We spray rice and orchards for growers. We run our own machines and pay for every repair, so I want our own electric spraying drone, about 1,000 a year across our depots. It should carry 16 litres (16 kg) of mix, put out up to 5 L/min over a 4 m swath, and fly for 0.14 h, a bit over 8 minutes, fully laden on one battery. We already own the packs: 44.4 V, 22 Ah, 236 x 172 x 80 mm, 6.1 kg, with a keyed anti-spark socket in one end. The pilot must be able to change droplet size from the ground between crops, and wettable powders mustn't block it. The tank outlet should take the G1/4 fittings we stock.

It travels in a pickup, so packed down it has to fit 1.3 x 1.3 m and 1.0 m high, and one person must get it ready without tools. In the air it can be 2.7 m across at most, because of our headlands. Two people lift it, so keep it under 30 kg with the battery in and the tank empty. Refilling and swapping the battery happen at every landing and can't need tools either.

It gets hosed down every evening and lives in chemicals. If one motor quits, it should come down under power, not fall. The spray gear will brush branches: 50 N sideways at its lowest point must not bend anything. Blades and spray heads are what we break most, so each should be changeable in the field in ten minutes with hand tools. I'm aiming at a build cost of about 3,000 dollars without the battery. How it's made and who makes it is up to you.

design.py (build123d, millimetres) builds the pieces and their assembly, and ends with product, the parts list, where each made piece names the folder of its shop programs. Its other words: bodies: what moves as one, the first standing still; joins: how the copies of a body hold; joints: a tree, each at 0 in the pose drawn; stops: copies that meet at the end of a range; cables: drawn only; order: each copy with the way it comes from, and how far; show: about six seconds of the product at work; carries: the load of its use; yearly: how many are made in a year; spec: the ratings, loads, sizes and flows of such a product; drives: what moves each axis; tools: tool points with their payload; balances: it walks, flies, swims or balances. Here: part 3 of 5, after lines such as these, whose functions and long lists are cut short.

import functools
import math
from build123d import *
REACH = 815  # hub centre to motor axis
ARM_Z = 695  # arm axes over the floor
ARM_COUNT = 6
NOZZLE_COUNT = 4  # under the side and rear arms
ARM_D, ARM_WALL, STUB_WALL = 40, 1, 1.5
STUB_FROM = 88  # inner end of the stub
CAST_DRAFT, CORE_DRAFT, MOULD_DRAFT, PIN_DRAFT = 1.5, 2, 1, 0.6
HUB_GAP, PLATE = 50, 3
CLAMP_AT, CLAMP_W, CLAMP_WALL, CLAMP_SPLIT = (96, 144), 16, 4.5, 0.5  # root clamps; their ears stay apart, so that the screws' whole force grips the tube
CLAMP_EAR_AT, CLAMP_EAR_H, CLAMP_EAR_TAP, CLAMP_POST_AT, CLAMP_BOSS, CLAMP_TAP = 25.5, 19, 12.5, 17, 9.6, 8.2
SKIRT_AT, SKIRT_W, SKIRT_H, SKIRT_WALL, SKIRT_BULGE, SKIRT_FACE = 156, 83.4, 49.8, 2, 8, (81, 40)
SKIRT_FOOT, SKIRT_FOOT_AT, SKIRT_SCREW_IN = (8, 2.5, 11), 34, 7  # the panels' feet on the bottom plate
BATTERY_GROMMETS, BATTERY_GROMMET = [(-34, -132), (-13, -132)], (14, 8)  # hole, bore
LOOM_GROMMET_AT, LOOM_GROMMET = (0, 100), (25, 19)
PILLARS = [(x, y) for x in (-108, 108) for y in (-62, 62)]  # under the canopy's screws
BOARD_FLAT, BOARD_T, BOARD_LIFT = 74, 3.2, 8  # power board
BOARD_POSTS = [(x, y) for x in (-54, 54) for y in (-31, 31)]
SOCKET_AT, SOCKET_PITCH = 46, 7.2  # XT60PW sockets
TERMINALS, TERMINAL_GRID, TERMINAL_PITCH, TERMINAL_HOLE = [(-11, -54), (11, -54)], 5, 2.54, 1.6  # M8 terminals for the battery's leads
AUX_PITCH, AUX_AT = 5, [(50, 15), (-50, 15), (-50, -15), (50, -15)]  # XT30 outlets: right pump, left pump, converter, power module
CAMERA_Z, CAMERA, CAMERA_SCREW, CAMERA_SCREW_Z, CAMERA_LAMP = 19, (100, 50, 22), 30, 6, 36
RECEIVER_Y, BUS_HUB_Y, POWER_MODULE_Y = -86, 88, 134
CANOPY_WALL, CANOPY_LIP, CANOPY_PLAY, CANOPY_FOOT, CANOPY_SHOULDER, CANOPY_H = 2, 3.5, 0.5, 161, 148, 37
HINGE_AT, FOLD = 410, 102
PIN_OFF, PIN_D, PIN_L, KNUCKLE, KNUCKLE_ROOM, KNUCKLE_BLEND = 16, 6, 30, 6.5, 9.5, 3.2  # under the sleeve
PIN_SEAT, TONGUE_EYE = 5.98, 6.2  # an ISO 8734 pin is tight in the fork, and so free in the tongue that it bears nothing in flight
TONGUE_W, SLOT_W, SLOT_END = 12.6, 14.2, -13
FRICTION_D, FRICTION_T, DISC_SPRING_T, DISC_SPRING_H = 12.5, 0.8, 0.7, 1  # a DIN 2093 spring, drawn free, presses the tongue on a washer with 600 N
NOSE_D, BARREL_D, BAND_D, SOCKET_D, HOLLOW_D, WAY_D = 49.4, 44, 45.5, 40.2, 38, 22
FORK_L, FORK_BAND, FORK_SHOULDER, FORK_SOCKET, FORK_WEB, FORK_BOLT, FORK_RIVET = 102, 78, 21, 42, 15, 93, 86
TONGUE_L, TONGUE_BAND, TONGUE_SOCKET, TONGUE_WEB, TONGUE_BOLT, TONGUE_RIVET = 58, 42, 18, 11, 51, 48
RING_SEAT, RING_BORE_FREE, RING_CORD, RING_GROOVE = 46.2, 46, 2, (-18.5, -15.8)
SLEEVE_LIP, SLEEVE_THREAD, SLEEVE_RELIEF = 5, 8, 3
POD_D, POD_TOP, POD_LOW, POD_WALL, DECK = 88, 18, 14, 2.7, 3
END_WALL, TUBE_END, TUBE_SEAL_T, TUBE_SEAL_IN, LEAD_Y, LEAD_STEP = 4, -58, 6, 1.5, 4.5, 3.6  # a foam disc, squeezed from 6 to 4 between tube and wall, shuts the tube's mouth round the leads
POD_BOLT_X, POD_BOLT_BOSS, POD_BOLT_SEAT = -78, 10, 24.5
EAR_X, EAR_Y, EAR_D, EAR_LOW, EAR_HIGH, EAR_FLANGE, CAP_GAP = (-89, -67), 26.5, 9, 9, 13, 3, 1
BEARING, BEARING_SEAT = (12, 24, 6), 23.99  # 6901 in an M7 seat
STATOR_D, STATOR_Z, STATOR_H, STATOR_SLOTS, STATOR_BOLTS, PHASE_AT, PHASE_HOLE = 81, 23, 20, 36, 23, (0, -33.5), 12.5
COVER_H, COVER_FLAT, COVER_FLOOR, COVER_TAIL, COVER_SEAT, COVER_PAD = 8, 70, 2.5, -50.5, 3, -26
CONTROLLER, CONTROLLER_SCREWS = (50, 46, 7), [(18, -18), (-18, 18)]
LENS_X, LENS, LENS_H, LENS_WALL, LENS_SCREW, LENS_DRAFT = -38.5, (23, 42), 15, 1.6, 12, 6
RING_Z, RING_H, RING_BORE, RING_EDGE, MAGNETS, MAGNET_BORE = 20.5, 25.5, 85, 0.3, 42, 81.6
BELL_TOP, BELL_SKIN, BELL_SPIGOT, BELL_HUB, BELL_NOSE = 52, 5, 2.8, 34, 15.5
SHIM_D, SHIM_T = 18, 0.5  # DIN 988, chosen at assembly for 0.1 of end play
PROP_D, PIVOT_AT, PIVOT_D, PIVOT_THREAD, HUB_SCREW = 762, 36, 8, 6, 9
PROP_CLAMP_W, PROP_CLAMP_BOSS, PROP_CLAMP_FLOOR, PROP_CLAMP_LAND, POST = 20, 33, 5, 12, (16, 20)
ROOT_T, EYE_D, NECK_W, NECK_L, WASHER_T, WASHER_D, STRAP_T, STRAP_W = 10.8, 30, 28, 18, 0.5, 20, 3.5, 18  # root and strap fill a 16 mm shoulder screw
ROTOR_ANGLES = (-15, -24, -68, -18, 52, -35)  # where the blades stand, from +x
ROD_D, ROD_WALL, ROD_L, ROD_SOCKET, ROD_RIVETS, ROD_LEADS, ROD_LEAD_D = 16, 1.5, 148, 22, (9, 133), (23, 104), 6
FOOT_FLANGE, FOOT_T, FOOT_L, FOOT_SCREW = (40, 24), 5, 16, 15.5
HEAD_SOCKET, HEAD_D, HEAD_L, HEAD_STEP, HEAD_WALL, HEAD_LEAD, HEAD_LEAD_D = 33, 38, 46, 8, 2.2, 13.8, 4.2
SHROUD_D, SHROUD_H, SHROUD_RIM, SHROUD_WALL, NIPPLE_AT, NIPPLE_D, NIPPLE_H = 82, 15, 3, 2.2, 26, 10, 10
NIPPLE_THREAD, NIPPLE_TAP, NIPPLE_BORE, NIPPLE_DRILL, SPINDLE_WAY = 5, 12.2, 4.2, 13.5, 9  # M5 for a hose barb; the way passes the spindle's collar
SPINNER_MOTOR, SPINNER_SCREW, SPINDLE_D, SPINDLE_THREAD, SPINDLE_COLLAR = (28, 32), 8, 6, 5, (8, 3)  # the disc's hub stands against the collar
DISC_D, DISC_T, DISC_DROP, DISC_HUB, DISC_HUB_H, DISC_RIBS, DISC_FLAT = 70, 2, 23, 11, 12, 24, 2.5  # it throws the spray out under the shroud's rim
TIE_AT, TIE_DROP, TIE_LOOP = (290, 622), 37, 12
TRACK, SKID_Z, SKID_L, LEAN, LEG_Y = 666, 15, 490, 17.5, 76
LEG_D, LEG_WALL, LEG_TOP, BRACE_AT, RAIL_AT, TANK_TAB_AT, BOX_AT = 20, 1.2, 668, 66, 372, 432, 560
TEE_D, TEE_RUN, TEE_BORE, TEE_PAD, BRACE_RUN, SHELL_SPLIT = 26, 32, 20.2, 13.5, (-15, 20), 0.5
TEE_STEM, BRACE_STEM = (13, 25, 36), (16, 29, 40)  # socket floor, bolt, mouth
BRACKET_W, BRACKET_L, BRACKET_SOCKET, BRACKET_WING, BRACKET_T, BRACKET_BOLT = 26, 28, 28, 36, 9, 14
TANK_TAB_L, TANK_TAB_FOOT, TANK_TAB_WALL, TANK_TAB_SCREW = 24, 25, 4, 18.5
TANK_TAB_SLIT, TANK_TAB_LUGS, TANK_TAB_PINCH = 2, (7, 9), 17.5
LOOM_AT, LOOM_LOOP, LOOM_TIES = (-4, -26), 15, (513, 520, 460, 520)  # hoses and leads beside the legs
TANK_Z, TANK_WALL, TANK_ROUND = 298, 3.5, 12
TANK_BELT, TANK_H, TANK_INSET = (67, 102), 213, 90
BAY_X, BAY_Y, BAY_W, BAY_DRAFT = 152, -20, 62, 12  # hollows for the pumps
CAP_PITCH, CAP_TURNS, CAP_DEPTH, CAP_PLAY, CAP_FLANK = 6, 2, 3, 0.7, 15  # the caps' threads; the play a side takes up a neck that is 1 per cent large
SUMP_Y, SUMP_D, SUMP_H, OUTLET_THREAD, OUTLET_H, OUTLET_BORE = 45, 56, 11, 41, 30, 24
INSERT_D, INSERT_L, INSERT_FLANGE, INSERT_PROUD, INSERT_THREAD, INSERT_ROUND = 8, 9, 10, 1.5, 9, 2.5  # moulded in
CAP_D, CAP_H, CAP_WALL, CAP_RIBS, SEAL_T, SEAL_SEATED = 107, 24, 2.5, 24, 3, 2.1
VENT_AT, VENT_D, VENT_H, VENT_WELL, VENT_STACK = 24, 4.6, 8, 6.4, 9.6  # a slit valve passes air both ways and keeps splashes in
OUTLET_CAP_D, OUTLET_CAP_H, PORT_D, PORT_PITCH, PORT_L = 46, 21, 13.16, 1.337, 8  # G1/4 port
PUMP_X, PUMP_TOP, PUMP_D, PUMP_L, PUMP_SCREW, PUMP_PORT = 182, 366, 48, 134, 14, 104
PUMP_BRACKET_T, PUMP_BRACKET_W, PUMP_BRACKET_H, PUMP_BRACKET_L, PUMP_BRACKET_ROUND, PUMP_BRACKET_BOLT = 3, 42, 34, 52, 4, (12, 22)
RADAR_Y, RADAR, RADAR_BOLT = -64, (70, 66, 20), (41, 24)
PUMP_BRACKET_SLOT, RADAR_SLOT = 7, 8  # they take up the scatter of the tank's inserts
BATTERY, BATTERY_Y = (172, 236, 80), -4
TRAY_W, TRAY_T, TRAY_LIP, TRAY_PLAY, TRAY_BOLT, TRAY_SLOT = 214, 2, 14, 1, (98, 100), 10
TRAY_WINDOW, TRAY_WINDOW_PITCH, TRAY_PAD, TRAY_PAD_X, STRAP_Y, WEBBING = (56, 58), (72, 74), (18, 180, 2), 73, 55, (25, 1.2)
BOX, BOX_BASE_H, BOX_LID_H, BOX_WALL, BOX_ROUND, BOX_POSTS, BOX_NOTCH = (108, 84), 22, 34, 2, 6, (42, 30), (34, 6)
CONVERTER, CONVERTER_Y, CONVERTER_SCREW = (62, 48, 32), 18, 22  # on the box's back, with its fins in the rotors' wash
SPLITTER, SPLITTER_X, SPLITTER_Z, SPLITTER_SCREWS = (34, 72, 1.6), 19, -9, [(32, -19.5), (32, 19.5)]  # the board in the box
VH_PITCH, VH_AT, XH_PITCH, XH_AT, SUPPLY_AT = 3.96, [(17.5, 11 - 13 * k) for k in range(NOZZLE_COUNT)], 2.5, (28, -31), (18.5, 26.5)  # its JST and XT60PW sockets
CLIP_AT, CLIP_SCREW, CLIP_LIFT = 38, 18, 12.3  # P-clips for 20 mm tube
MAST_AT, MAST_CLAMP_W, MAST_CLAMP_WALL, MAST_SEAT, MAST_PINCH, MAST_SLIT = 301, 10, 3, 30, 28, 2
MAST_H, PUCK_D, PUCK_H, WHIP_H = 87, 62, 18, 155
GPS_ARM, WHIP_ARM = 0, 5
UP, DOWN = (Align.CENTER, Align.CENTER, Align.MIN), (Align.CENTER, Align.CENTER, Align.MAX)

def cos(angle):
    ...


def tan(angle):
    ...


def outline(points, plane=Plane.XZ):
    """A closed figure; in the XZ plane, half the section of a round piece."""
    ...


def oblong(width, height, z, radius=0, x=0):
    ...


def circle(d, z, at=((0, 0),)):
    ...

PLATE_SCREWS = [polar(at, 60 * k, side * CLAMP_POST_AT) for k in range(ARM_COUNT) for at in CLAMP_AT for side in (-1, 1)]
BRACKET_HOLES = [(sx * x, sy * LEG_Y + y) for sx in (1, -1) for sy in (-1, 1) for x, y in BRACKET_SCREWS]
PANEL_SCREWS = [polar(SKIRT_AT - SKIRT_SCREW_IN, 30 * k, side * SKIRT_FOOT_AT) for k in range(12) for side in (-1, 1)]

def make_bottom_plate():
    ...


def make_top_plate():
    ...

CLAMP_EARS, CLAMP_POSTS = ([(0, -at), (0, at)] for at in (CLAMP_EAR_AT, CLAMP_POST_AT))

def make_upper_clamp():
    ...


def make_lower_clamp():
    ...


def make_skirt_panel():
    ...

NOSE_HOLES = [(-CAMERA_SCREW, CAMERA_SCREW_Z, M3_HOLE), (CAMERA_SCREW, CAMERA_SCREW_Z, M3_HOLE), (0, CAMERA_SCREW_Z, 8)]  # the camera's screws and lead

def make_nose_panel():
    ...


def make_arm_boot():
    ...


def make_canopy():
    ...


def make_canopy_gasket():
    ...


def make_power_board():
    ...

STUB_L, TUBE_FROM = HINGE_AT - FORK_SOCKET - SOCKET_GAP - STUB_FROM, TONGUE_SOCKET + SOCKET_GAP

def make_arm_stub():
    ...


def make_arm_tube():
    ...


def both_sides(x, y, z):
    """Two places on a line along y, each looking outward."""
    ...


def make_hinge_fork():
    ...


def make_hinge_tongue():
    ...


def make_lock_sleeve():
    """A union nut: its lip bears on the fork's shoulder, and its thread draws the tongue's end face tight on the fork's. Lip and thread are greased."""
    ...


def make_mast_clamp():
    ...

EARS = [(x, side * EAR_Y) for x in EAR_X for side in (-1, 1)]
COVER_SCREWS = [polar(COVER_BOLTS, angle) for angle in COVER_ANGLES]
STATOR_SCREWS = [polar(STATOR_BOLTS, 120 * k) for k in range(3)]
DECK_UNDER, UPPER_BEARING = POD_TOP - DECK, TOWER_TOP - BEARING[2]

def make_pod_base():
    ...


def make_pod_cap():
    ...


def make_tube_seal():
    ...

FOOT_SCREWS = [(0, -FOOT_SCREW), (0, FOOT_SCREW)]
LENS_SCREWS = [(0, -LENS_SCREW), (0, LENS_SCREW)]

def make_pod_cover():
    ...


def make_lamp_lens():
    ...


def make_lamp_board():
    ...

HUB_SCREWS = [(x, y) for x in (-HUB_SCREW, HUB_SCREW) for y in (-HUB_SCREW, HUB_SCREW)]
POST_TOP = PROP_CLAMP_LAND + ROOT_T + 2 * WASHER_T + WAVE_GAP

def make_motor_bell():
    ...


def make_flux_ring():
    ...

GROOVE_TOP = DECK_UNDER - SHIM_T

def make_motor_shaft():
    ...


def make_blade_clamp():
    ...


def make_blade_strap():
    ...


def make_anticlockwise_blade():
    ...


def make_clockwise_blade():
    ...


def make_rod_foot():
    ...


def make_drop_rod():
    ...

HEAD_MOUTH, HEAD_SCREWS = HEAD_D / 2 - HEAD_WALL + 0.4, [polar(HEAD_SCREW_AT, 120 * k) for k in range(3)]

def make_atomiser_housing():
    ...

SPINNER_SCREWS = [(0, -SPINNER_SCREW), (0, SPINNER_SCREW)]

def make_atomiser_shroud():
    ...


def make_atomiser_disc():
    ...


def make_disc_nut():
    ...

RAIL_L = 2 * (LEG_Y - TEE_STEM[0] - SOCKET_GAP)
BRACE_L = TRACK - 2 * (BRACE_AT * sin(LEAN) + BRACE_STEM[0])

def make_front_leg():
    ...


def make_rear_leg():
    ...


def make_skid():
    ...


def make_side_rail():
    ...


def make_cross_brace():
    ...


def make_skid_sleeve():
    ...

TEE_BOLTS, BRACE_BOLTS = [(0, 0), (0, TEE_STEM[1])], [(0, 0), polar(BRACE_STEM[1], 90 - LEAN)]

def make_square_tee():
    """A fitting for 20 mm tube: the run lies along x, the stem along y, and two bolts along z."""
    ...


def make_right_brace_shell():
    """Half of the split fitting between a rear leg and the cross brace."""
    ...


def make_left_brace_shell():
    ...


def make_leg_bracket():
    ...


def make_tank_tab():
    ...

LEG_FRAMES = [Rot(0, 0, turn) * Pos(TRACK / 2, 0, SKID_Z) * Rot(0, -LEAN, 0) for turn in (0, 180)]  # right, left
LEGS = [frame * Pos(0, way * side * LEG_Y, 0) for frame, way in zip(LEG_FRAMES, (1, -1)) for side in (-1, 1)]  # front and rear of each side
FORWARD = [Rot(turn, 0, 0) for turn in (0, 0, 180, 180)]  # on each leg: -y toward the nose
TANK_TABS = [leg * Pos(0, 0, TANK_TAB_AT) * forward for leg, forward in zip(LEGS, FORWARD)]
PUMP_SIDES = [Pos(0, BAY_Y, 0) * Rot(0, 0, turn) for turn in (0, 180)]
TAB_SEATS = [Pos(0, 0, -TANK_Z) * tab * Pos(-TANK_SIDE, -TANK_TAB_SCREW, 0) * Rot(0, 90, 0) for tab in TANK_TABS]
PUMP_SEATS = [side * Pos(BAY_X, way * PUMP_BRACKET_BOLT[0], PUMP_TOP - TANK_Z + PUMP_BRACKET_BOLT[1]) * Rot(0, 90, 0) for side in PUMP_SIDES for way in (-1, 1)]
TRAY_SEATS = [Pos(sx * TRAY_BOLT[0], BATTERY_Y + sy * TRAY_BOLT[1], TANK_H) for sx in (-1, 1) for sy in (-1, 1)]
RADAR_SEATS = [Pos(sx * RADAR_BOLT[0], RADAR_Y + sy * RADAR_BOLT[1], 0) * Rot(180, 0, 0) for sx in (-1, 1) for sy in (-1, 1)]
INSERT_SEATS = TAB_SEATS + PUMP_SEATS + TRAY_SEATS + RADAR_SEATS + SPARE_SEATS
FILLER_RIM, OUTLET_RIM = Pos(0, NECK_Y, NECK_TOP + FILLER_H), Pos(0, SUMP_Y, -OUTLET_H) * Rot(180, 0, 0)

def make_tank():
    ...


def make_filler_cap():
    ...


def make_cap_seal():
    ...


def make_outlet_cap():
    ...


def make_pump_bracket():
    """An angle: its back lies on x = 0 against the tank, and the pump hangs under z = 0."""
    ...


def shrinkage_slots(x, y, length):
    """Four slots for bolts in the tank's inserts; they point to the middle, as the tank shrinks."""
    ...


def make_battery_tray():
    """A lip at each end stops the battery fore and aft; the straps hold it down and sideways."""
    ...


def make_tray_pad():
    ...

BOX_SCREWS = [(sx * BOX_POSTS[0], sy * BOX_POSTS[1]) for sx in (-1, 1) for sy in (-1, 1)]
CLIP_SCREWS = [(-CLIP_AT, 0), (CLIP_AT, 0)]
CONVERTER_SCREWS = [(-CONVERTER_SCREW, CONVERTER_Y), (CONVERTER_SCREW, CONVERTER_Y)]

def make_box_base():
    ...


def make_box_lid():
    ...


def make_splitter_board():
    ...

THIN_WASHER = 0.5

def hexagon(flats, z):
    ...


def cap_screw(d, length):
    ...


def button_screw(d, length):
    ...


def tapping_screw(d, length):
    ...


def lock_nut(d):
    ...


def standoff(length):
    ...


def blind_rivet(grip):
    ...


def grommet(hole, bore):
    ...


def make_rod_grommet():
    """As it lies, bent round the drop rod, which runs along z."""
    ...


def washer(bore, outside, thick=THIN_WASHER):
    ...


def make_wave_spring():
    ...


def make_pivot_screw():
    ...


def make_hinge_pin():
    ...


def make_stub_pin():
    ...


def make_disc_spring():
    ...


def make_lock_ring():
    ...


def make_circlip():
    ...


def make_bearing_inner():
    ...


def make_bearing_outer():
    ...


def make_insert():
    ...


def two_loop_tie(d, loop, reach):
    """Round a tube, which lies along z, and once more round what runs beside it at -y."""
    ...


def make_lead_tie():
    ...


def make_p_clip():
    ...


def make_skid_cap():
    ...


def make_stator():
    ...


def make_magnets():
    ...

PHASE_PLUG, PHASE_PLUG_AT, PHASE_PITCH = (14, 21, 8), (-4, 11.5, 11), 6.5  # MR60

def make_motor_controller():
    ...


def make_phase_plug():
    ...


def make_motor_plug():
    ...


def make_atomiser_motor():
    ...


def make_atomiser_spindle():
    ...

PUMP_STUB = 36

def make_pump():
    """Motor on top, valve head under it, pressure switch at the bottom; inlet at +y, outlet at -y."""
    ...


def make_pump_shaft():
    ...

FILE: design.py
# ---------------------------------------------------------------- Bought plumbing

ELBOW_RISE, ELBOW_REACH, FITTING_REACH, Y_SPREAD = 13.5, 24, 20, 6.5
SUCTION_HOSE, MAIN_HOSE, BRANCH_HOSE, OUTLET_RISE, INLET_REACH, METER_L, TAIL_L = 10, 8, 6, 15, 38, 54, 8


def make_outlet_elbow():
    with BuildPart() as elbow:
        extrude(hexagon(17, 0), 5)
        Cylinder(PORT_D / 2, 7, align=DOWN)
        Cylinder(7.8, OUTLET_RISE, align=UP)
        with Locations(Location((0, 0, OUTLET_RISE), (0, 90, 0))):
            Sphere(8.8)
            Cylinder(8.2, ELBOW_REACH, align=UP)
            Cylinder(SUCTION_HOSE / 2, ELBOW_REACH, align=UP, mode=Mode.SUBTRACT)
        with Locations((0, 0, OUTLET_RISE + 3)):
            Hole(4.2, OUTLET_RISE + 10)
    return elbow.part


def make_inlet_elbow():
    """Its stem plugs into the pump along -z, and the hose comes along x."""
    with BuildPart() as elbow:
        Cylinder(3, 8, align=DOWN)
        Cylinder(6, ELBOW_RISE, align=UP)
        with Locations(Location((0, 0, ELBOW_RISE), (0, 90, 0))):
            Sphere(7.8)
            Cylinder(7, INLET_REACH, align=UP)
            Cylinder(MAIN_HOSE / 2, INLET_REACH, align=UP, mode=Mode.SUBTRACT)
        with Locations((0, 0, ELBOW_RISE + 2)):
            Hole(2.4, ELBOW_RISE + 10)
    return elbow.part


def make_hose_tail():
    with BuildPart() as tail:  # its stem plugs into the pump along -z
        revolve(outline([(2.4, -8), (3, -8), (3, 0), (6, 0), (6, TAIL_L - 1), (5, TAIL_L), (MAIN_HOSE / 2, TAIL_L), (MAIN_HOSE / 2, 2), (2.4, 2)]), Axis.Z)
    return tail.part


def make_flow_meter():
    with BuildPart() as meter:
        Cylinder(13, 20)
        Cylinder(8.2, METER_L, rotation=(0, 90, 0))
        Cylinder(SUCTION_HOSE / 2, METER_L, rotation=(0, 90, 0), mode=Mode.SUBTRACT)
    return meter.part


def make_hose_tee():
    with BuildPart() as fitting:
        for run, stem, mode in ((17, 16.4, Mode.ADD), (MAIN_HOSE, SUCTION_HOSE, Mode.SUBTRACT)):
            Cylinder(run / 2, 2 * FITTING_REACH, rotation=(0, 90, 0), mode=mode)
            Cylinder(stem / 2, FITTING_REACH, align=UP, mode=mode)
    return fitting.part


def make_y_piece():
    with BuildPart() as fitting:
        Cylinder(7.5, FITTING_REACH, align=DOWN)
        with BuildSketch():
            SlotCenterToCenter(2 * Y_SPREAD, 12)
        extrude(amount=FITTING_REACH)
        Cylinder(MAIN_HOSE / 2, FITTING_REACH, align=DOWN, mode=Mode.SUBTRACT)
        extrude(oblong(2 * Y_SPREAD + 7, 7, 0, 3), 5, mode=Mode.SUBTRACT)
        with Locations((-Y_SPREAD, 0), (Y_SPREAD, 0)):
            Cylinder(BRANCH_HOSE / 2, FITTING_REACH, align=UP, mode=Mode.SUBTRACT)
    return fitting.part


def make_hose_coupler():
    with BuildPart() as coupler:
        half = [(BRANCH_HOSE / 2, FITTING_REACH), (6, FITTING_REACH), (6, FITTING_REACH - 1.5), (4, FITTING_REACH - 1.5), (4, FITTING_REACH - 3), (6.5, FITTING_REACH - 3), (6.5, 6), (5, 3)]
        revolve(outline(half + [(r, -z) for r, z in half[::-1]]), Axis.Z)
    return coupler.part


BARB_HEX, BARB_L, BARB_THREAD = 4, 14, 11


def make_hose_barb():
    teeth = [(r, BARB_HEX + BARB_L - 3.5 * k - back) for k in range(3) for r, back in ((2, 0), (2.4, 3), (2, 3))]
    with BuildPart() as barb:
        revolve(outline([(0, BARB_HEX + BARB_L), *teeth, (2, 0), (2, -0.8), (NIPPLE_THREAD / 2, -0.8), (NIPPLE_THREAD / 2, -BARB_THREAD), (0, -BARB_THREAD)]), Axis.Z)
        extrude(hexagon(8, 0), BARB_HEX)
        Hole(1.25)
    return barb.part


def make_breather():
    r = VENT_D / 2
    with BuildPart() as valve:  # its slit is drawn open
        revolve(outline([(r - 0.7, CAP_WALL + 1.5), (r, CAP_WALL + 1.5), (r + 0.6, CAP_WALL), (r, CAP_WALL), (r, 0), (r + 2, 0), (r + 2, -1.2), (r, -1.2), (r - 0.7, -8), (r - 1.3, -8), (r - 0.7, -1.2)]), Axis.Z)
    return valve.part


def make_strainer():
    inner, outer, thick, bead = OUTLET_BORE / 2 - 1.5, OUTLET_THREAD / 2 - CAP_DEPTH - 0.5, 2, OUTLET_BORE / 2 + 2.4
    with BuildPart() as strainer:  # gauze thimble in a rubber washer that seals by a narrow bead
        revolve(outline([(inner, 0), (outer, 0), (outer, thick), (bead + 0.9, thick), (bead + 0.3, thick + 0.7), (bead - 0.3, thick + 0.7), (bead - 0.9, thick), (inner + 1, thick),
                         (inner - 1, 22), (0, 22), (0, 21), (inner - 1.9, 21), (inner, thick)]), Axis.Z)
        with PolarLocations(inner - 0.5, 8):
            with Locations((0, 0, 12)):
                Box(6, 4, 14, mode=Mode.SUBTRACT)
    return strainer.part


# ---------------------------------------------------------------- Bought electrics

FLIGHT_CONTROLLER, RECEIVER, BUS_HUB, POWER_MODULE = (54, 72, 16), (40, 52, 14), (38, 48, 14), (54, 36, 15)
SOCKET_L, PLUG_L, PLUG_W, PLUG_H, AUX_H = 16, 14, 15.6, 8.2, 20
MAIN_PLUG, MAIN_PLUG_X, MAIN_PLUG_Z = (44, 32, 30), sum(x for x, _ in BATTERY_GROMMETS) / 2, 46
MAIN_SHELL, LATCH_X, LATCH_L, LATCH_W, LATCH_BARB = (34, 16, 20), 21, 14, 8, 0.6
LATCH_ROOT, LATCH_PAD = 16, (2.5, 9)  # finger and thumb squeeze the latches free by their pads
TERMINAL, LUG_REACH, LUG_PALM, LUG_D = (13, 13, 16), 27, 2, 9
VH_PLUG, XH_PLUG = (19, 11.8, 8.8), (7.4, 5.8, 10)
INLINE_L, PUMP_PLUG = 54, (26, 9, 10)

def cased(width, length, height):
    """A cased module with a row of keyed sockets in each side."""
    with BuildPart() as case:
        extrude(oblong(width, length, 0, 4), height)
        chamfer(case.faces().sort_by(Axis.Z)[-1].edges(), 1)
        with Locations((0, 0, height / 2)):
            with GridLocations(6, length, 5, 2):
                Box(5, 6, 7, mode=Mode.SUBTRACT)
            with GridLocations(width, 10, 2, 3):
                Box(6, 8, 7, mode=Mode.SUBTRACT)
    return case.part


def make_arm_socket():
    with BuildPart() as socket:  # XT60PW, its pins on x = 0
        with Locations((-2.5, 0)):
            Box(SOCKET_L + 2.5, PLUG_W, PLUG_H, align=(Align.MIN, Align.CENTER, Align.MIN))
        with Locations((SOCKET_L, 0, PLUG_H / 2)):
            Box(14, PLUG_W - 3, PLUG_H - 3, mode=Mode.SUBTRACT)
    return socket.part


def make_arm_plug():
    with BuildPart() as plug:
        Box(PLUG_L, PLUG_W, PLUG_H - 0.4, align=(Align.MIN, Align.CENTER, Align.CENTER))
        Box(7, PLUG_W - 3, PLUG_H - 3, align=(Align.MAX, Align.CENTER, Align.CENTER))
    return plug.part


def make_aux_plug():
    with BuildPart() as pair:  # XT30, mated
        extrude(oblong(10.2, 5.2, 0, 1.5), AUX_H)
    return pair.part


def make_power_terminal():
    with BuildPart() as terminal:
        Box(*TERMINAL, align=UP)
        with Locations((0, 0, TERMINAL[2])):
            Hole(4, 13)
    return terminal.part


def make_cable_lug():
    """Its palm lies on z = 0, and its lead leaves toward -y."""
    with BuildPart() as lug:
        with BuildSketch():
            Circle(7)
            Rectangle(14, 13, align=(Align.CENTER, Align.MAX))
            Circle(4.2, mode=Mode.SUBTRACT)
        extrude(amount=LUG_PALM)
        with Locations(Location((0, -LUG_REACH, LUG_D / 2), (-90, 0, 0))):
            Cylinder(LUG_D / 2, LUG_REACH - 11, align=UP)
    return lug.part


def mated(length, width, height):
    """A socket that lies on a board, with its plug; the pins are 2 from its back, and the lead leaves toward -x."""
    with BuildPart() as pair:
        extrude(oblong(length, width, 0, 1, 2 - length / 2), height)
    return pair.part


def make_signal_plug():
    with BuildPart() as pair:  # JST XH, mated
        Box(*XH_PLUG, align=UP)
    return pair.part


def make_converter():
    """Its mounting face lies on z = 0."""
    length, width, height = CONVERTER
    with BuildPart() as converter:
        Box(length, width, height, align=DOWN)
        with Locations((0, 0, -height)):
            with GridLocations(0, 5.8, 1, 8):
                Box(length, 4.2, 14, align=UP, mode=Mode.SUBTRACT)
        with Locations((-CONVERTER_SCREW, 0), (CONVERTER_SCREW, 0)):
            Hole(2, 8)
    return converter.part


def make_pump_plug():
    with BuildPart() as pair:
        Box(*PUMP_PLUG)
        chamfer(pair.edges().filter_by(Axis.X), 1.5)
    return pair.part


def make_inline_controller():
    with BuildPart() as sleeve:  # shrunk onto its lead
        half = [(2, INLINE_L / 2), (4.5, INLINE_L / 2), (8.5, INLINE_L / 2 - 9), (10, 8)]
        revolve(outline(half + [(r, -z) for r, z in half[::-1]]), Axis.Z)
    return sleeve.part


def main_shell():
    """Both poles lie in one shell, whose upper corners are cut off so that it goes in one way only."""
    with BuildPart() as shell:
        with BuildSketch(Plane.XZ) as section:
            Rectangle(*MAIN_SHELL[:2])
            chamfer(section.vertices().group_by(Axis.Y)[-1], 5)
        extrude(amount=-MAIN_SHELL[2])
    return shell.part


def latch_pair(points, width):
    with BuildPart() as latches:
        extrude(outline([(LATCH_X + x, y) for x, y in points], Plane.XY), width / 2, both=True)
        mirror(about=Plane.YZ)
    return latches.part


def make_battery():
    width, length, height = BATTERY
    pockets = latch_pair([(-2.6, 0), (0.05, 0), (0.05, LATCH_L), (1, LATCH_L), (1, LATCH_L + 4), (-2.6, LATCH_L + 4)], LATCH_W + 0.4)
    with BuildPart() as pack:
        extrude(oblong(width, length, 0), height)
        fillet(pack.edges().filter_by(Axis.Y), 5)
        with Locations((MAIN_PLUG_X, -length / 2, MAIN_PLUG_Z)):
            add([main_shell(), pockets], mode=Mode.SUBTRACT)
    return pack.part


def make_main_plug():
    high, long = LATCH_PAD
    pad = [(-1.5, -LATCH_ROOT), (0, -LATCH_ROOT), (0, -long), (high, -long), (high, -1), (0, -1)]
    with BuildPart() as plug:
        Box(*MAIN_PLUG, align=(Align.CENTER, Align.MAX, Align.CENTER))
        chamfer(plug.edges().filter_by(Axis.Y), 2)
        add(latch_pair([(-3, -LATCH_ROOT), (high, -LATCH_ROOT), (high, 0), (-3, 0)], LATCH_W + 1), mode=Mode.SUBTRACT)
        add([main_shell(), latch_pair(pad + [(0, LATCH_L), (LATCH_BARB, LATCH_L), (-0.4, LATCH_L + 3), (-1.5, LATCH_L + 3)], LATCH_W)])
    return plug.part


def make_battery_strap():
    (width, thick), under = WEBBING, TRAY_T + TRAY_PAD[2]
    with BuildPart() as strap:
        with BuildSketch(Plane.XZ) as loop:
            for grow, mode in ((thick, Mode.ADD), (0, Mode.SUBTRACT)):
                with BuildSketch(mode=mode) as side:
                    with Locations((0, -under - grow)):
                        Rectangle(BATTERY[0] + 2 * grow, BATTERY[2] + under + 2 * grow, align=(Align.CENTER, Align.MIN))
                    fillet(side.vertices().group_by(Axis.Y)[-1], 5 + grow)
        extrude(amount=width / 2, both=True)
    return strap.part


def make_radar():
    width, length, height = RADAR
    with BuildPart() as radar:
        extrude(oblong(2 * RADAR_BOLT[0] + 12, length + 4, 0, 6), -3)
        extrude(oblong(width, length, -3, 6), -height, taper=6)
        fillet(radar.faces().sort_by(Axis.Z)[0].edges(), 3)
        extrude(shrinkage_slots(*RADAR_BOLT, RADAR_SLOT), -3, mode=Mode.SUBTRACT)
    return radar.part


CAMERA_EYES = [(-CAMERA_LAMP, -2), (CAMERA_LAMP, -2)]


def make_camera():
    """It looks along z; its back steps forward over the canopy's lip."""
    width, height, deep = CAMERA
    w, h = width / 2, height / 2
    with BuildPart() as camera:
        extrude(outline([(-w + 7, -h), (w - 7, -h), (w, -h + 9), (w - 5, h), (-w + 5, h), (-w, -h + 9)], Plane.XY), deep)
        chamfer(camera.faces().sort_by(Axis.Z)[-1].edges(), 2)
        Box(width, height, 2.5, align=(Align.CENTER, Align.MIN, Align.MIN), mode=Mode.SUBTRACT)
        with Locations(*[(x, y, deep) for x, y in CAMERA_EYES]):
            Hole(10, 5)
        with Locations((0, -2, deep)):
            Hole(6, 5)
        with Locations(*[(side * CAMERA_SCREW, CAMERA_SCREW_Z - CAMERA_Z) for side in (-1, 1)]):
            Cylinder(1.5, 8, align=UP, mode=Mode.SUBTRACT)
    return camera.part


def eye(d):
    with BuildPart() as glass:
        Cylinder(d / 2, 5, align=UP)
        fillet(glass.faces().sort_by(Axis.Z)[-1].edges(), d / 8)
    return glass.part


def make_gps_mast():
    with BuildPart() as mast:
        revolve(outline([(0, -8), (2.5, -8), (2.5, 0), (4.5, 0), (4.5, 8), (2.5, 12), (2.5, MAST_H - 8), (14, MAST_H - 3), (14, MAST_H), (0, MAST_H)]), Axis.Z)
    return mast.part


def make_gps_puck():
    with BuildPart() as puck:
        extrude(circle(PUCK_D, 0), PUCK_H, taper=8)
        fillet(puck.faces().sort_by(Axis.Z)[-1].edges(), 7)
        fillet(puck.faces().sort_by(Axis.Z)[0].edges(), 3)
    return puck.part


def make_whip_aerial():
    with BuildPart() as whip:
        revolve(outline([(0, -8), (2.5, -8), (2.5, 0), (5.5, 0), (5.5, 0.45 * WHIP_H), (3, 0.75 * WHIP_H), (2.5, WHIP_H), (0, WHIP_H)]), Axis.Z)
        fillet(whip.faces().sort_by(Axis.Z)[-1].edges(), 1.5)
    return whip.part


# ---------------------------------------------------------------- Where the pieces stand
# Arms count anticlockwise from the right one; rotors 1, 3 and 5 turn anticlockwise.

FLIP = Rot(180, 0, 0)
ALONG = Location(Plane((0, 0, 0), x_dir=(0, 1, 0), z_dir=(1, 0, 0)))  # z outward, y up
HUB = Pos(0, 0, ARM_Z)
FLOOR, ROOF = HUB * Pos(0, 0, -HUB_GAP / 2), HUB * Pos(0, 0, HUB_GAP / 2 + PLATE)  # the plates' upper faces
BOARD = FLOOR * Pos(0, 0, BOARD_LIFT + BOARD_T)
ARMS = [HUB * Rot(0, 0, 60 * k) for k in range(ARM_COUNT)]
SKIRT_SEAT = Pos(SKIRT_AT, 0, (SKIRT_H - HUB_GAP) / 2) * ALONG
PANELS = [arm * Rot(0, 0, 30) * SKIRT_SEAT for arm in ARMS]
NOSE = PANELS.pop(4)
CAMERA_BACK = NOSE * Pos(0, CAMERA_Z, SKIRT_BULGE)
SOCKETS = [BOARD * Rot(0, 0, 60 * k) * Pos(SOCKET_AT, 0, 0) for k in range(ARM_COUNT)]
LUGS = [BOARD * Pos(x, y, TERMINAL[2]) for x, y in TERMINALS]
HINGES = [arm * Pos(HINGE_AT, 0, 0) * ALONG for arm in ARMS]
MAST_CLAMPS = [ARMS[k] * Pos(MAST_AT - MAST_CLAMP_W / 2, 0, 0) * ALONG for k in (GPS_ARM, WHIP_ARM)]
GPS, WHIP = (ARMS[k] * Pos(MAST_AT, 0, MAST_SEAT) for k in (GPS_ARM, WHIP_ARM))
PODS = [arm * Pos(REACH, 0, 0) for arm in ARMS]
COVERS = [pod * Pos(0, 0, -POD_LOW) for pod in PODS]
LENSES = [cover * Pos(LENS_X, 0, -COVER_H) for cover in COVERS]
ROTORS = [Pos(pod.position) * Rot(0, 0, angle) for pod, angle in zip(PODS, ROTOR_ANGLES)]
PIVOT_SEATS = [rotor * Rot(0, 0, turn) * Pos(PIVOT_AT, 0, BELL_TOP + PROP_CLAMP_LAND) for rotor in ROTORS for turn in (0, 180)]
BLADES = [seat * Pos(0, 0, WASHER_T + ROOT_T / 2) for seat in PIVOT_SEATS]
FEET = [cover * Pos(0, 0, -COVER_H) for cover in COVERS[:NOZZLE_COUNT]]
HEADS = [foot * Pos(0, 0, -FOOT_T - ROD_L) for foot in FEET]
SHROUDS = [head * Pos(0, 0, -HEAD_L) for head in HEADS]
COUPLERS = [arm * Pos(703, 0, -94) * Rot(0, -40, 0) for arm in ARMS[:NOZZLE_COUNT]]
INLINES = [arm * Pos(535, -3, -55) * Rot(0, 78, 0) for arm in ARMS[:NOZZLE_COUNT]]

SKID_TEES = [leg * ALONG for leg in LEGS]
RAIL_TEES = [leg * Location(Plane((0, 0, RAIL_AT), x_dir=(0, 0, way), z_dir=(-1, 0, 0))) for leg, way in zip(LEGS, (1, -1, -1, 1))]
BRACE_TEES = [leg * Location(Plane((0, 0, BRACE_AT), x_dir=(0, 0, 1), z_dir=(0, -1, 0))) for leg in LEGS[1::2]]  # on the rear legs, clear of the radar's beam
TEE_SEATS = [tee * Pos(x, y) for tee in SKID_TEES + RAIL_TEES for x, y in TEE_BOLTS] + [tee * Pos(x, y) for tee in BRACE_TEES for x, y in BRACE_BOLTS]
GEAR_BOLTS = [(bolt, TEE_PAD) for bolt in TEE_SEATS] + [(leg * Pos(0, 0, LEG_TOP - BRACKET_BOLT) * ALONG, BRACKET_W / 2) for leg in LEGS]
SKID_ENDS = [frame * Rot(-90 * way * side, 0, 0) for frame, way in zip(LEG_FRAMES, (1, -1)) for side in (-1, 1)]  # z toward that end
BOX_RIM = LEGS[2] * Location(Plane((CLIP_LIFT + BOX_BASE_H, -CLIP_SCREW, BOX_AT), x_dir=(0, 0, 1), z_dir=(1, 0, 0)))
CLIPS = [BOX_RIM * Pos(x, y, -BOX_BASE_H) for x, y in CLIP_SCREWS]
BOX_BACK, SPLITTER_TOP = BOX_RIM * Pos(0, CONVERTER_Y, -BOX_BASE_H), BOX_RIM * Pos(0, 0, SPLITTER_Z + SPLITTER[2])

TANK = Pos(0, 0, TANK_Z)
FILLER, OUTLET = (TANK * rim * Pos(0, 0, SEAL_SEATED) for rim in (FILLER_RIM, OUTLET_RIM))
ELBOW = OUTLET * Pos(0, 0, PORT_L)
TRAY_TOP = TANK * Pos(0, BATTERY_Y, TANK_H + INSERT_PROUD + TRAY_T)
BATTERY_SEAT = TRAY_TOP * Pos(0, 0, TRAY_PAD[2])
BATTERY_SOCKET = BATTERY_SEAT * Pos(MAIN_PLUG_X, -BATTERY[1] / 2, MAIN_PLUG_Z)
RADAR_TOP = TANK * Pos(0, RADAR_Y, -INSERT_PROUD)
PUMPS = [Pos(side * PUMP_X, BAY_Y, PUMP_TOP) for side in (1, -1)]
PUMP_PLUGS = [pump * Pos(0, side * (PUMP_D / 2 + PUMP_PLUG[1] / 2), -14) for pump, side in zip(PUMPS, (1, -1))]
METER = Location(Plane((186, 66, 325), x_dir=(0.2, 0.5, 0.84), z_dir=(0.5, -0.2, 0)))  # behind the right pump
HOSE_TEE = Pos(132, 142, 310) * Rot(0, 40, 0)
INLET = PUMPS[1] * Pos(0, PUMP_STUB, -PUMP_PORT) * Rot(-90, 0, 0)
TAILS = [PUMPS[k] * Pos(0, side * PUMP_STUB, -PUMP_PORT) * Rot(-90 * side, 0, 0) for k, side in ((0, -1), (1, -1), (0, 1))]  # both outlets, and the right inlet
LEG_TIES = [leg * Pos(0, 0, at) * forward * Rot(0, 0, math.degrees(math.atan2(*LOOM_AT[::-1])) + 90) for leg, at, forward in zip(LEGS, LOOM_TIES, FORWARD)]
LOOMS = [leg * Pos(LOOM_AT[0], way * LOOM_AT[1], 0) for leg, way in zip(LEGS[::2], (1, -1))]  # beside the front legs
Y_PIECES = [loom * Pos(0, 0, at + 12) for loom, at in zip(LOOMS, LOOM_TIES[::2])]
NIPPLES = [shroud * Pos(-NIPPLE_AT, 0, NIPPLE_H) for shroud in SHROUDS]
CLAMPS = [arm * Pos(at, 0, 0) for arm in ARMS for at in CLAMP_AT]

if __name__ == "__main__":
    lower_clamp, upper_clamp, skirt_panel, arm_boot, arm_stub, arm_tube = make_lower_clamp(), make_upper_clamp(), make_skirt_panel(), make_arm_boot(), make_arm_stub(), make_arm_tube()
    fork, tongue, sleeve, hinge_pin, lock_ring, mast_clamp = make_hinge_fork(), make_hinge_tongue(), make_lock_sleeve(), make_hinge_pin(), make_lock_ring(), make_mast_clamp()
    pod_base, pod_cap, pod_cover, lens, lamp_board = make_pod_base(), make_pod_cap(), make_pod_cover(), make_lamp_lens(), make_lamp_board()
    stator, magnets, controller, bell, flux_ring, shaft = make_stator(), make_magnets(), make_motor_controller(), make_motor_bell(), make_flux_ring(), make_motor_shaft()
    outer_ring, inner_ring, circlip, blade_clamp, blade_strap = make_bearing_outer(), make_bearing_inner(), make_circlip(), make_blade_clamp(), make_blade_strap()
    anticlockwise, clockwise, pivot_screw = make_anticlockwise_blade(), make_clockwise_blade(), make_pivot_screw()
    blade_washer, wave_spring, shim, small_washer = washer(PIVOT_D + 0.2, WASHER_D, WASHER_T), make_wave_spring(), washer(BEARING[0], SHIM_D, SHIM_T), washer(3.2, 7)
    foot, rod, housing, shroud, disc, disc_nut = make_rod_foot(), make_drop_rod(), make_atomiser_housing(), make_atomiser_shroud(), make_atomiser_disc(), make_disc_nut()
    spinner, spindle, inline, coupler, barb, rod_grommet = make_atomiser_motor(), make_atomiser_spindle(), make_inline_controller(), make_hose_coupler(), make_hose_barb(), make_rod_grommet()
    arm_tie, leg_tie, lead_tie = two_loop_tie(ARM_D, TIE_LOOP, TIE_DROP), two_loop_tie(LEG_D, LOOM_LOOP, math.hypot(*LOOM_AT)), make_lead_tie()
    front_leg, rear_leg, skid, rail, skid_sleeve, skid_cap = make_front_leg(), make_rear_leg(), make_skid(), make_side_rail(), make_skid_sleeve(), make_skid_cap()
    square_tee, right_shell, left_shell, leg_bracket = make_square_tee(), make_right_brace_shell(), make_left_brace_shell(), make_leg_bracket()
    tank_tab, p_clip, insert, tray_pad, hose_tail = make_tank_tab(), make_p_clip(), make_insert(), make_tray_pad(), make_hose_tail()
    stub_pin, disc_spring, friction_washer, tube_seal = make_stub_pin(), make_disc_spring(), washer(TONGUE_EYE, FRICTION_D, FRICTION_T), make_tube_seal()
    terminal, lug, phase_plug, motor_plug, atomiser_plug = make_power_terminal(), make_cable_lug(), make_phase_plug(), make_motor_plug(), mated(*VH_PLUG)
    pump_bracket, pump, pump_shaft, pump_plug, y_piece, strap = make_pump_bracket(), make_pump(), make_pump_shaft(), make_pump_plug(), make_y_piece(), make_battery_strap()
    socket, plug, aux_plug, lamp, small_grommet = make_arm_socket(), make_arm_plug(), make_aux_plug(), eye(20), grommet(*BATTERY_GROMMET)
    cap = {size: cap_screw(*size) for size in ((3, 10), (3, 12), (3, 16), (4, 10), (4, 12), (4, 16), (4, 20), (4, 30), (4, 50), (4, 55))}
    button = {size: button_screw(*size) for size in ((3, 6), (3, 8), (3, 10), (3, 12), (4, 8), (4, 10), (4, 35), (5, 10), (5, 12), (8, 12))}
    panel_nut, nut, clip_nut, shroud_screw, lens_screw, box_screw = lock_nut(3), lock_nut(4), lock_nut(5), tapping_screw(2.2, 9.5), tapping_screw(2.9, 13), tapping_screw(2.9, 9.5)
    stub_rivet, arm_rivet = (blind_rivet((BAND_D - ARM_D) / 2 + wall) for wall in (STUB_WALL, ARM_WALL))
    rod_rivet, pillar, post = blind_rivet(4.9), standoff(CANOPY_H - CANOPY_WALL), standoff(BOARD_LIFT)
    assembly = Compound(children=[
        FLOOR * Pos(0, 0, -PLATE) * make_bottom_plate(),  # Bottom plate
        ROOF * Pos(0, 0, -PLATE) * make_top_plate(),  # Top plate
        *[place * FLIP * lower_clamp for place in CLAMPS],  # Lower clamp
        *[place * upper_clamp for place in CLAMPS],  # Upper clamp
        *[place * Pos(x, y, CLAMP_EAR_H) * cap[4, 30] for place in CLAMPS for x, y in CLAMP_EARS],  # Root screw
        *[place * Pos(0, 0, -ARM_D / 2 - CLAMP_WALL) * stub_pin for place in CLAMPS[::2]],  # Stub pin
        *[FLOOR * Pos(x, y, -PLATE) * FLIP * button[4, 10] for x, y in PLATE_SCREWS],  # Bottom screw
        *[ROOF * Pos(x, y) * button[4, 10] for x, y in PLATE_SCREWS],  # Top screw
        *[panel * skirt_panel for panel in PANELS],  # Skirt panel
        NOSE * make_nose_panel(),  # Nose panel
        *[arm * SKIRT_SEAT * arm_boot for arm in ARMS],  # Arm boot
        *[FLOOR * Pos(x, y, -PLATE) * FLIP * button[3, 10] for x, y in PANEL_SCREWS],  # Panel screw
        *[FLOOR * Pos(x, y, SKIRT_FOOT[1] - SKIRT_SCREW_IN * tan(PIN_DRAFT)) * panel_nut for x, y in PANEL_SCREWS],  # Panel nut
        ROOF * make_canopy(),  # Canopy
        ROOF * make_canopy_gasket(),  # Canopy gasket
        *[ROOF * Pos(x, y) * pillar for x, y in PILLARS],  # Pillar
        *[ROOF * Pos(x, y, -PLATE) * FLIP * button[3, 8] for x, y in PILLARS],  # Pillar screw
        *[ROOF * Pos(x, y, CANOPY_H) * small_washer for x, y in PILLARS],  # Canopy washer
        *[ROOF * Pos(x, y, CANOPY_H + THIN_WASHER) * button[3, 8] for x, y in PILLARS],  # Canopy screw
        BOARD * Pos(0, 0, -BOARD_T) * make_power_board(),  # Power board
        *[FLOOR * Pos(x, y) * post for x, y in BOARD_POSTS],  # Board post
        *[FLOOR * Pos(x, y, -PLATE) * FLIP * button[3, 6] for x, y in BOARD_POSTS],  # Post screw
        *[BOARD * Pos(x, y) * button[3, 6] for x, y in BOARD_POSTS],  # Board screw
        *[place * socket for place in SOCKETS],  # Arm socket
        *[place * Pos(SOCKET_L, 0, PLUG_H / 2) * plug for place in SOCKETS],  # Arm plug
        *[BOARD * Pos(x, y) * aux_plug for x, y in AUX_AT],  # Aux plug
        *[BOARD * Pos(x, y) * terminal for x, y in TERMINALS],  # Power terminal
        *[place * lug for place in LUGS],  # Cable lug
        *[place * Pos(0, 0, LUG_PALM) * button[8, 12] for place in LUGS],  # Lug screw
        *[FLOOR * Pos(x, y, -PLATE) * small_grommet for x, y in BATTERY_GROMMETS],  # Battery grommet
        *[FLOOR * Pos(x, y, 2) * lead_tie for x, y in BATTERY_GROMMETS],  # Lead tie
        FLOOR * Pos(*LOOM_GROMMET_AT, -PLATE) * grommet(*LOOM_GROMMET),  # Loom grommet
        FLOOR * Pos(0, POWER_MODULE_Y) * cased(*POWER_MODULE),  # Power module
        ROOF * cased(*FLIGHT_CONTROLLER),  # Flight controller
        ROOF * Pos(0, RECEIVER_Y) * cased(*RECEIVER),  # Receiver
        ROOF * Pos(0, BUS_HUB_Y) * cased(*BUS_HUB),  # Bus hub
        CAMERA_BACK * make_camera(),  # Camera
        *[CAMERA_BACK * Pos(x, y, CAMERA[2] - 5) * lamp for x, y in CAMERA_EYES],  # Camera lamp
        CAMERA_BACK * Pos(0, -2, CAMERA[2] - 5) * eye(12),  # Camera lens
        *[NOSE * Pos(x, y, SKIRT_BULGE - SKIRT_WALL) * FLIP * button[3, 8] for x, y, _ in NOSE_HOLES[:2]],  # Camera screw
        *[place * mast_clamp for place in MAST_CLAMPS],  # Mast clamp
        *[place * Pos(8, -MAST_PINCH, MAST_CLAMP_W / 2) * Rot(0, 90, 0) * cap[3, 16] for place in MAST_CLAMPS],  # Pinch screw
        GPS * make_gps_mast(),  # GPS mast
        GPS * Pos(0, 0, MAST_H) * make_gps_puck(),  # GPS puck
        WHIP * make_whip_aerial(),  # Whip aerial
        *[arm * Pos(STUB_FROM, 0, 0) * ALONG * arm_stub for arm in ARMS],  # Arm stub
        *[hinge * fork for hinge in HINGES],  # Hinge fork
        *[hinge * tongue for hinge in HINGES],  # Hinge tongue
        *[hinge * Pos(PIN_OFF, -PIN_L / 2, 0) * Rot(-90, 0, 0) * hinge_pin for hinge in HINGES],  # Hinge pin
        *[hinge * Pos(PIN_OFF, -SLOT_W / 2, 0) * Rot(-90, 0, 0) * friction_washer for hinge in HINGES],  # Friction washer
        *[hinge * Pos(PIN_OFF, TONGUE_W / 2, 0) * Rot(-90, 0, 0) * disc_spring for hinge in HINGES],  # Disc spring
        *[hinge * Pos(0, 0, -FORK_SHOULDER - SLEEVE_LIP) * sleeve for hinge in HINGES],  # Lock sleeve
        *[hinge * Pos(0, 0, sum(RING_GROOVE) / 2) * lock_ring for hinge in HINGES],  # Lock ring
        *[hinge * Pos(0, 0, TUBE_FROM) * arm_tube for hinge in HINGES],  # Arm tube
        *[hinge * both_sides(0, BARREL_D / 2, z)[0] * cap[4, 50] for hinge in HINGES for z in (-FORK_BOLT, TONGUE_BOLT)],  # Arm bolt
        *[hinge * both_sides(0, BARREL_D / 2, z)[1] * nut for hinge in HINGES for z in (-FORK_BOLT, TONGUE_BOLT)],  # Arm nut
        *[hinge * Pos(side * BAND_D / 2, 0, -FORK_RIVET) * Rot(0, 90 * side, 0) * stub_rivet for hinge in HINGES for side in (1, -1)],  # Stub rivet
        *[hinge * Pos(side * BAND_D / 2, 0, TONGUE_RIVET) * Rot(0, 90 * side, 0) * arm_rivet for hinge in HINGES for side in (1, -1)],  # Arm rivet
        *[pod * pod_base for pod in PODS],  # Pod base
        *[pod * pod_cap for pod in PODS],  # Pod cap
        *[pod * Pos(x, y, EAR_HIGH) * cap[4, 20] for pod in PODS for x, y in EARS],  # Pod screw
        *[pod * Pos(POD_BOLT_X, 0, POD_BOLT_SEAT) * cap[4, 55] for pod in PODS],  # Pod bolt
        *[pod * Pos(POD_BOLT_X, 0, -POD_BOLT_SEAT) * FLIP * nut for pod in PODS],  # Pod nut
        *[pod * Pos(TUBE_END - TUBE_SEAL_IN, 0, 0) * ALONG * tube_seal for pod in PODS],  # Tube seal
        *[cover * pod_cover for cover in COVERS],  # Pod cover
        *[cover * Pos(x, y, -COVER_SEAT) * FLIP * cap[3, 10] for cover in COVERS for x, y in COVER_SCREWS],  # Cover screw
        *[cover * controller for cover in COVERS],  # Motor controller
        *[cover * Pos(x, y, -COVER_H) * FLIP * button[3, 12] for cover in COVERS for x, y in CONTROLLER_SCREWS],  # Controller screw
        *[cover * Pos(PHASE_PLUG_AT) * phase_plug for cover in COVERS],  # Phase plug
        *[place * lens for place in LENSES],  # Lamp lens
        *[place * Rot(0, 180, 0) * lamp_board for place in LENSES],  # Lamp board
        *[place * Pos(x, y, COVER_FLOOR) * lens_screw for place in LENSES for x, y in LENS_SCREWS],  # Lens screw
        *[pod * stator for pod in PODS],  # Stator
        *[pod * Pos(x, y, DECK_UNDER) * FLIP * cap[4, 10] for pod in PODS for x, y in STATOR_SCREWS],  # Stator screw
        *[pod * Pos(0, 0, z) * outer_ring for pod in PODS for z in (DECK_UNDER, UPPER_BEARING)],  # Bearing outer ring
        *[pod * Pos(0, 0, z) * inner_ring for pod in PODS for z in (DECK_UNDER, UPPER_BEARING)],  # Bearing inner ring
        *[rotor * bell for rotor in ROTORS],  # Motor bell
        *[rotor * Pos(0, 0, RING_Z) * flux_ring for rotor in ROTORS],  # Flux ring
        *[rotor * Pos(0, 0, STATOR_Z) * magnets for rotor in ROTORS],  # Magnet ring
        *[rotor * shaft for rotor in ROTORS],  # Motor shaft
        *[rotor * Pos(0, 0, GROOVE_TOP) * shim for rotor in ROTORS],  # Shim
        *[rotor * Pos(0, 0, GROOVE_TOP - 1.05) * circlip for rotor in ROTORS],  # Circlip
        *[rotor * Pos(0, 0, BELL_TOP) * blade_clamp for rotor in ROTORS],  # Blade clamp
        *[rotor * Pos(x, y, BELL_TOP + PROP_CLAMP_FLOOR) * cap[4, 12] for rotor in ROTORS for x, y in HUB_SCREWS],  # Clamp screw
        *[rotor * Pos(0, 0, BELL_TOP + POST_TOP) * blade_strap for rotor in ROTORS],  # Blade strap
        *[seat * pivot_screw for seat in PIVOT_SEATS],  # Pivot screw
        *[seat * Pos(0, 0, z) * blade_washer for seat in PIVOT_SEATS for z in (0, WASHER_T + ROOT_T)],  # Blade washer
        *[seat * Pos(0, 0, 2 * WASHER_T + ROOT_T) * wave_spring for seat in PIVOT_SEATS],  # Wave spring
        *[place * anticlockwise for k, place in enumerate(BLADES) if k // 2 % 2 == 0],  # Anticlockwise blade
        *[place * clockwise for k, place in enumerate(BLADES) if k // 2 % 2 == 1],  # Clockwise blade
        *[place * foot for place in FEET],  # Rod foot
        *[place * Pos(x, y, -FOOT_T) * FLIP * small_washer for place in FEET for x, y in FOOT_SCREWS],  # Foot washer
        *[place * Pos(x, y, -FOOT_T - THIN_WASHER) * FLIP * cap[3, 12] for place in FEET for x, y in FOOT_SCREWS],  # Foot screw
        *[head * rod for head in HEADS],  # Drop rod
        *[head * Pos(0, 0, ROD_L - down) * rod_grommet for head in HEADS for down in ROD_LEADS],  # Rod grommet

        *[head * Pos(ROD_SOCKET / 2 + 0.05, 0, ROD_L - down) * Rot(0, 90, 0) * rod_rivet for head in HEADS for down in ROD_RIVETS],  # Rod rivet
        *[head * housing for head in HEADS],  # Atomiser housing
        *[place * shroud for place in SHROUDS],  # Atomiser shroud
        *[place * Pos(x, y, -SHROUD_WALL) * FLIP * shroud_screw for place in SHROUDS for x, y in HEAD_SCREWS],  # Shroud screw
        *[place * barb for place in NIPPLES],  # Hose barb
        *[place * spinner for place in SHROUDS],  # Atomiser motor
        *[place * spindle for place in SHROUDS],  # Atomiser spindle
        *[place * Pos(0, 0, SPINNER_MOTOR[1]) * motor_plug for place in SHROUDS],  # Motor plug
        *[place * Pos(x, y, -SHROUD_WALL) * FLIP * button[3, 6] for place in SHROUDS for x, y in SPINNER_SCREWS],  # Atomiser screw
        *[place * Pos(0, 0, -DISC_DROP) * disc for place in SHROUDS],  # Atomiser disc
        *[place * Pos(0, 0, -DISC_DROP) * disc_nut for place in SHROUDS],  # Disc nut
        *[place * inline for place in INLINES],  # Atomiser controller
        *[place * coupler for place in COUPLERS],  # Hose coupler
        *[arm * Pos(at, 0, 0) * ALONG * arm_tie for arm in ARMS[:NOZZLE_COUNT] for at in TIE_AT],  # Cable tie
        *[leg * Pos(0, 0, TEE_STEM[0]) * front_leg for leg in LEGS[::2]],  # Front leg
        *[leg * Pos(0, 0, TEE_STEM[0]) * rear_leg for leg in LEGS[1::2]],  # Rear leg
        *[frame * Pos(0, -SKID_L / 2, 0) * Rot(-90, 0, 0) * skid for frame in LEG_FRAMES],  # Skid
        *[frame * Pos(0, -RAIL_L / 2, RAIL_AT) * Rot(-90, 0, 0) * rail for frame in LEG_FRAMES],  # Side rail
        Pos(-BRACE_L / 2, LEG_Y, SKID_Z + BRACE_AT * cos(LEAN)) * ALONG * make_cross_brace(),  # Cross brace
        *[place * square_tee for place in SKID_TEES + RAIL_TEES],  # Square tee
        *[place * right_shell for place in BRACE_TEES],  # Right brace shell
        *[place * left_shell for place in BRACE_TEES],  # Left brace shell
        *[place * Pos(0, 0, half) * button[4, 35] for place, half in GEAR_BOLTS],  # Gear bolt
        *[place * Pos(0, 0, -half) * FLIP * nut for place, half in GEAR_BOLTS],  # Gear nut
        *[end * Pos(0, 0, LEG_Y + TEE_RUN / 2 + 2) * skid_sleeve for end in SKID_ENDS],  # Skid sleeve
        *[end * Pos(0, 0, SKID_L / 2) * skid_cap for end in SKID_ENDS],  # Skid cap
        *[leg * Pos(0, 0, LEG_TOP) * leg_bracket for leg in LEGS],  # Leg bracket
        *[FLOOR * Pos(x, y) * cap[4, 10] for x, y in BRACKET_HOLES],  # Bracket screw
        *[place * leg_tie for place in LEG_TIES],  # Leg tie
        *[place * tank_tab for place in TANK_TABS],  # Tank tab
        *[place * Pos(-TANK_TAB_PINCH, -TANK_TAB_LUGS[0], 0) * Rot(90, 0, 0) * cap[4, 16] for place in TANK_TABS],  # Tab screw
        *[TANK * seat * Pos(0, 0, INSERT_PROUD + TANK_TAB_WALL) * button[5, 12] for seat in TAB_SEATS],  # Tank bolt
        TANK * make_tank(),  # Tank
        *[TANK * seat * insert for seat in INSERT_SEATS],  # Insert
        FILLER * make_filler_cap(),  # Filler cap
        FILLER * Pos(0, 0, -SEAL_T) * make_cap_seal(),  # Cap seal
        FILLER * Pos(VENT_AT, 0, 0) * make_breather(),  # Breather
        OUTLET * make_outlet_cap(),  # Outlet cap
        OUTLET * FLIP * make_strainer(),  # Strainer
        ELBOW * make_outlet_elbow(),  # Outlet elbow
        METER * make_flow_meter(),  # Flow meter
        HOSE_TEE * make_hose_tee(),  # Hose tee
        INLET * make_inlet_elbow(),  # Inlet elbow
        *[place * hose_tail for place in TAILS],  # Hose tail
        *[place * y_piece for place in Y_PIECES],  # Y piece
        *[side * Pos(BAY_X + INSERT_PROUD, 0, PUMP_TOP) * pump_bracket for side in PUMP_SIDES],  # Pump bracket
        *[TANK * seat * Pos(0, 0, INSERT_PROUD + PUMP_BRACKET_T) * button[5, 10] for seat in PUMP_SEATS],  # Pump bracket screw
        *[place * pump for place in PUMPS],  # Pump
        *[place * pump_shaft for place in PUMPS],  # Pump shaft
        *[place * Pos(0, side * PUMP_SCREW, PUMP_BRACKET_T) * cap[4, 10] for place in PUMPS for side in (-1, 1)],  # Pump screw
        *[place * pump_plug for place in PUMP_PLUGS],  # Pump plug
        RADAR_TOP * make_radar(),  # Radar
        *[TANK * seat * Pos(0, 0, INSERT_PROUD + 3) * button[5, 10] for seat in RADAR_SEATS],  # Radar screw
        TRAY_TOP * Pos(0, 0, -TRAY_T) * make_battery_tray(),  # Battery tray
        *[TANK * seat * Pos(0, 0, INSERT_PROUD + TRAY_T) * button[5, 10] for seat in TRAY_SEATS],  # Tray screw
        *[TRAY_TOP * Pos(side * TRAY_PAD_X, 0) * tray_pad for side in (-1, 1)],  # Tray pad
        BATTERY_SEAT * make_battery(),  # Battery
        *[BATTERY_SEAT * Pos(0, side * STRAP_Y) * strap for side in (-1, 1)],  # Battery strap
        BATTERY_SOCKET * make_main_plug(),  # Main plug
        BOX_RIM * make_box_base(),  # Box base
        BOX_RIM * make_box_lid(),  # Box lid
        *[BOX_RIM * Pos(x, y, BOX_WALL) * box_screw for x, y in BOX_SCREWS],  # Box screw
        BOX_BACK * make_converter(),  # Converter
        *[BOX_RIM * Pos(x, y, BOX_WALL - BOX_BASE_H) * button[4, 8] for x, y in CONVERTER_SCREWS],  # Converter screw
        BOX_RIM * Pos(0, 0, SPLITTER_Z) * make_splitter_board(),  # Splitter board
        *[SPLITTER_TOP * Pos(x, y) * box_screw for x, y in SPLITTER_SCREWS],  # Splitter screw
        *[SPLITTER_TOP * Pos(x, y) * atomiser_plug for x, y in VH_AT],  # Atomiser plug
        SPLITTER_TOP * Pos(SUPPLY_AT) * mated(SOCKET_L + PLUG_L + 2, PLUG_W, PLUG_H),  # Supply plug
        SPLITTER_TOP * Pos(XH_AT) * make_signal_plug(),  # Signal plug
        *[place * p_clip for place in CLIPS],  # Box clip
        *[place * Pos(0, 0, -1.8) * FLIP * button[5, 12] for place in CLIPS],  # Clip screw
        *[place * Pos(0, 0, BOX_WALL) * clip_nut for place in CLIPS],  # Clip nut
    ])


# ---------------------------------------------------------------- The product

ARM_LIST, NOZZLE_LIST = range(ARM_COUNT), range(NOZZLE_COUNT)
TOP, BOTTOM = [0, 0, 1], [0, 0, -1]


def one(name, k=0):
    return f"{name}-{k + 1}"


def some(name, k, count):
    """The k-th set of that many copies."""
    return [one(name, k * count + i) for i in range(count)]


def blade(k, i):
    return one("Clockwise blade" if k % 2 else "Anticlockwise blade", k // 2 * 2 + i)


def spot(place, *point):
    return [round(v, 3) for v in (place * Pos(*point)).position]


def way(place, *direction):
    return [round(v, 6) for v in (place * Pos(*direction)).position - place.position]


def made(folder, material, finish, **more):
    return {"folder": folder, "material": material, "finish": finish, **more}


def bought(name, material, finish, grams, *threads, **more):
    return {"bought": name, "material": material, "finish": finish, "grams": grams, **({"threads": list(threads)} if threads else {}), **more}


def thread(d, pitch, start, end, male=False):
    return {"male": male, "d": d, "pitch": pitch, "from": list(start), "to": list(end)}


def screw(name, finish="blackened stainless steel"):
    return {"bought": name, "finish": finish}


ALLOY, DIE_CAST, NYLON, LAMINATE = "aluminium 6061-T6", "aluminium A380", "PA6-GF30", "phenolic laminate"
ANODISED, PAINTED, BLACK, ORANGE, BLUE, STAINLESS = "#1b1c20 anodised", "#18191c paint", "#1a1b1e plastic", "#f4431c plastic", "#1256c4 plastic", "stainless steel"
MOTOR_KIT, ATOMISER_MOTOR = "frameless outrunner motor 8120, 36 slots, 42 poles, 100 KV, 48 V 1100 W continuous", "sealed brushless motor 2832, 1000 KV, 12 V 50 W, 6 mm shaft of hard-drawn stainless steel with 8 mm collar and M5 end"
PUMP_UNIT = "brushless motor 48 V 60 W with diaphragm pump head, pressure switch and relief valve, 5 L/min, 5 bar"
CAMERA_UNIT, GPS_UNIT = "720p camera with two LED lamps, 12 V 8 W", "satellite receiver and compass on a mast, 5 V 1 W"

pieces = {
    "Bottom plate": made("bottom_plate", LAMINATE, "#b39877 plastic"),
    "Top plate": made("top_plate", LAMINATE, BLACK),
    "Lower clamp": made("lower_clamp", DIE_CAST, PAINTED),
    "Upper clamp": made("upper_clamp", DIE_CAST, PAINTED),
    "Skirt panel": made("skirt_panel", "ASA", ORANGE),
    "Nose panel": made("nose_panel", "ASA", ORANGE),
    "Arm boot": made("arm_boot", NYLON, BLACK),
    "Canopy": made("canopy", "ASA", ORANGE),
    "Canopy gasket": made("canopy_gasket", "foam", "black rubber"),
    "Power board": made("power_board", "FR4", "black plastic"),
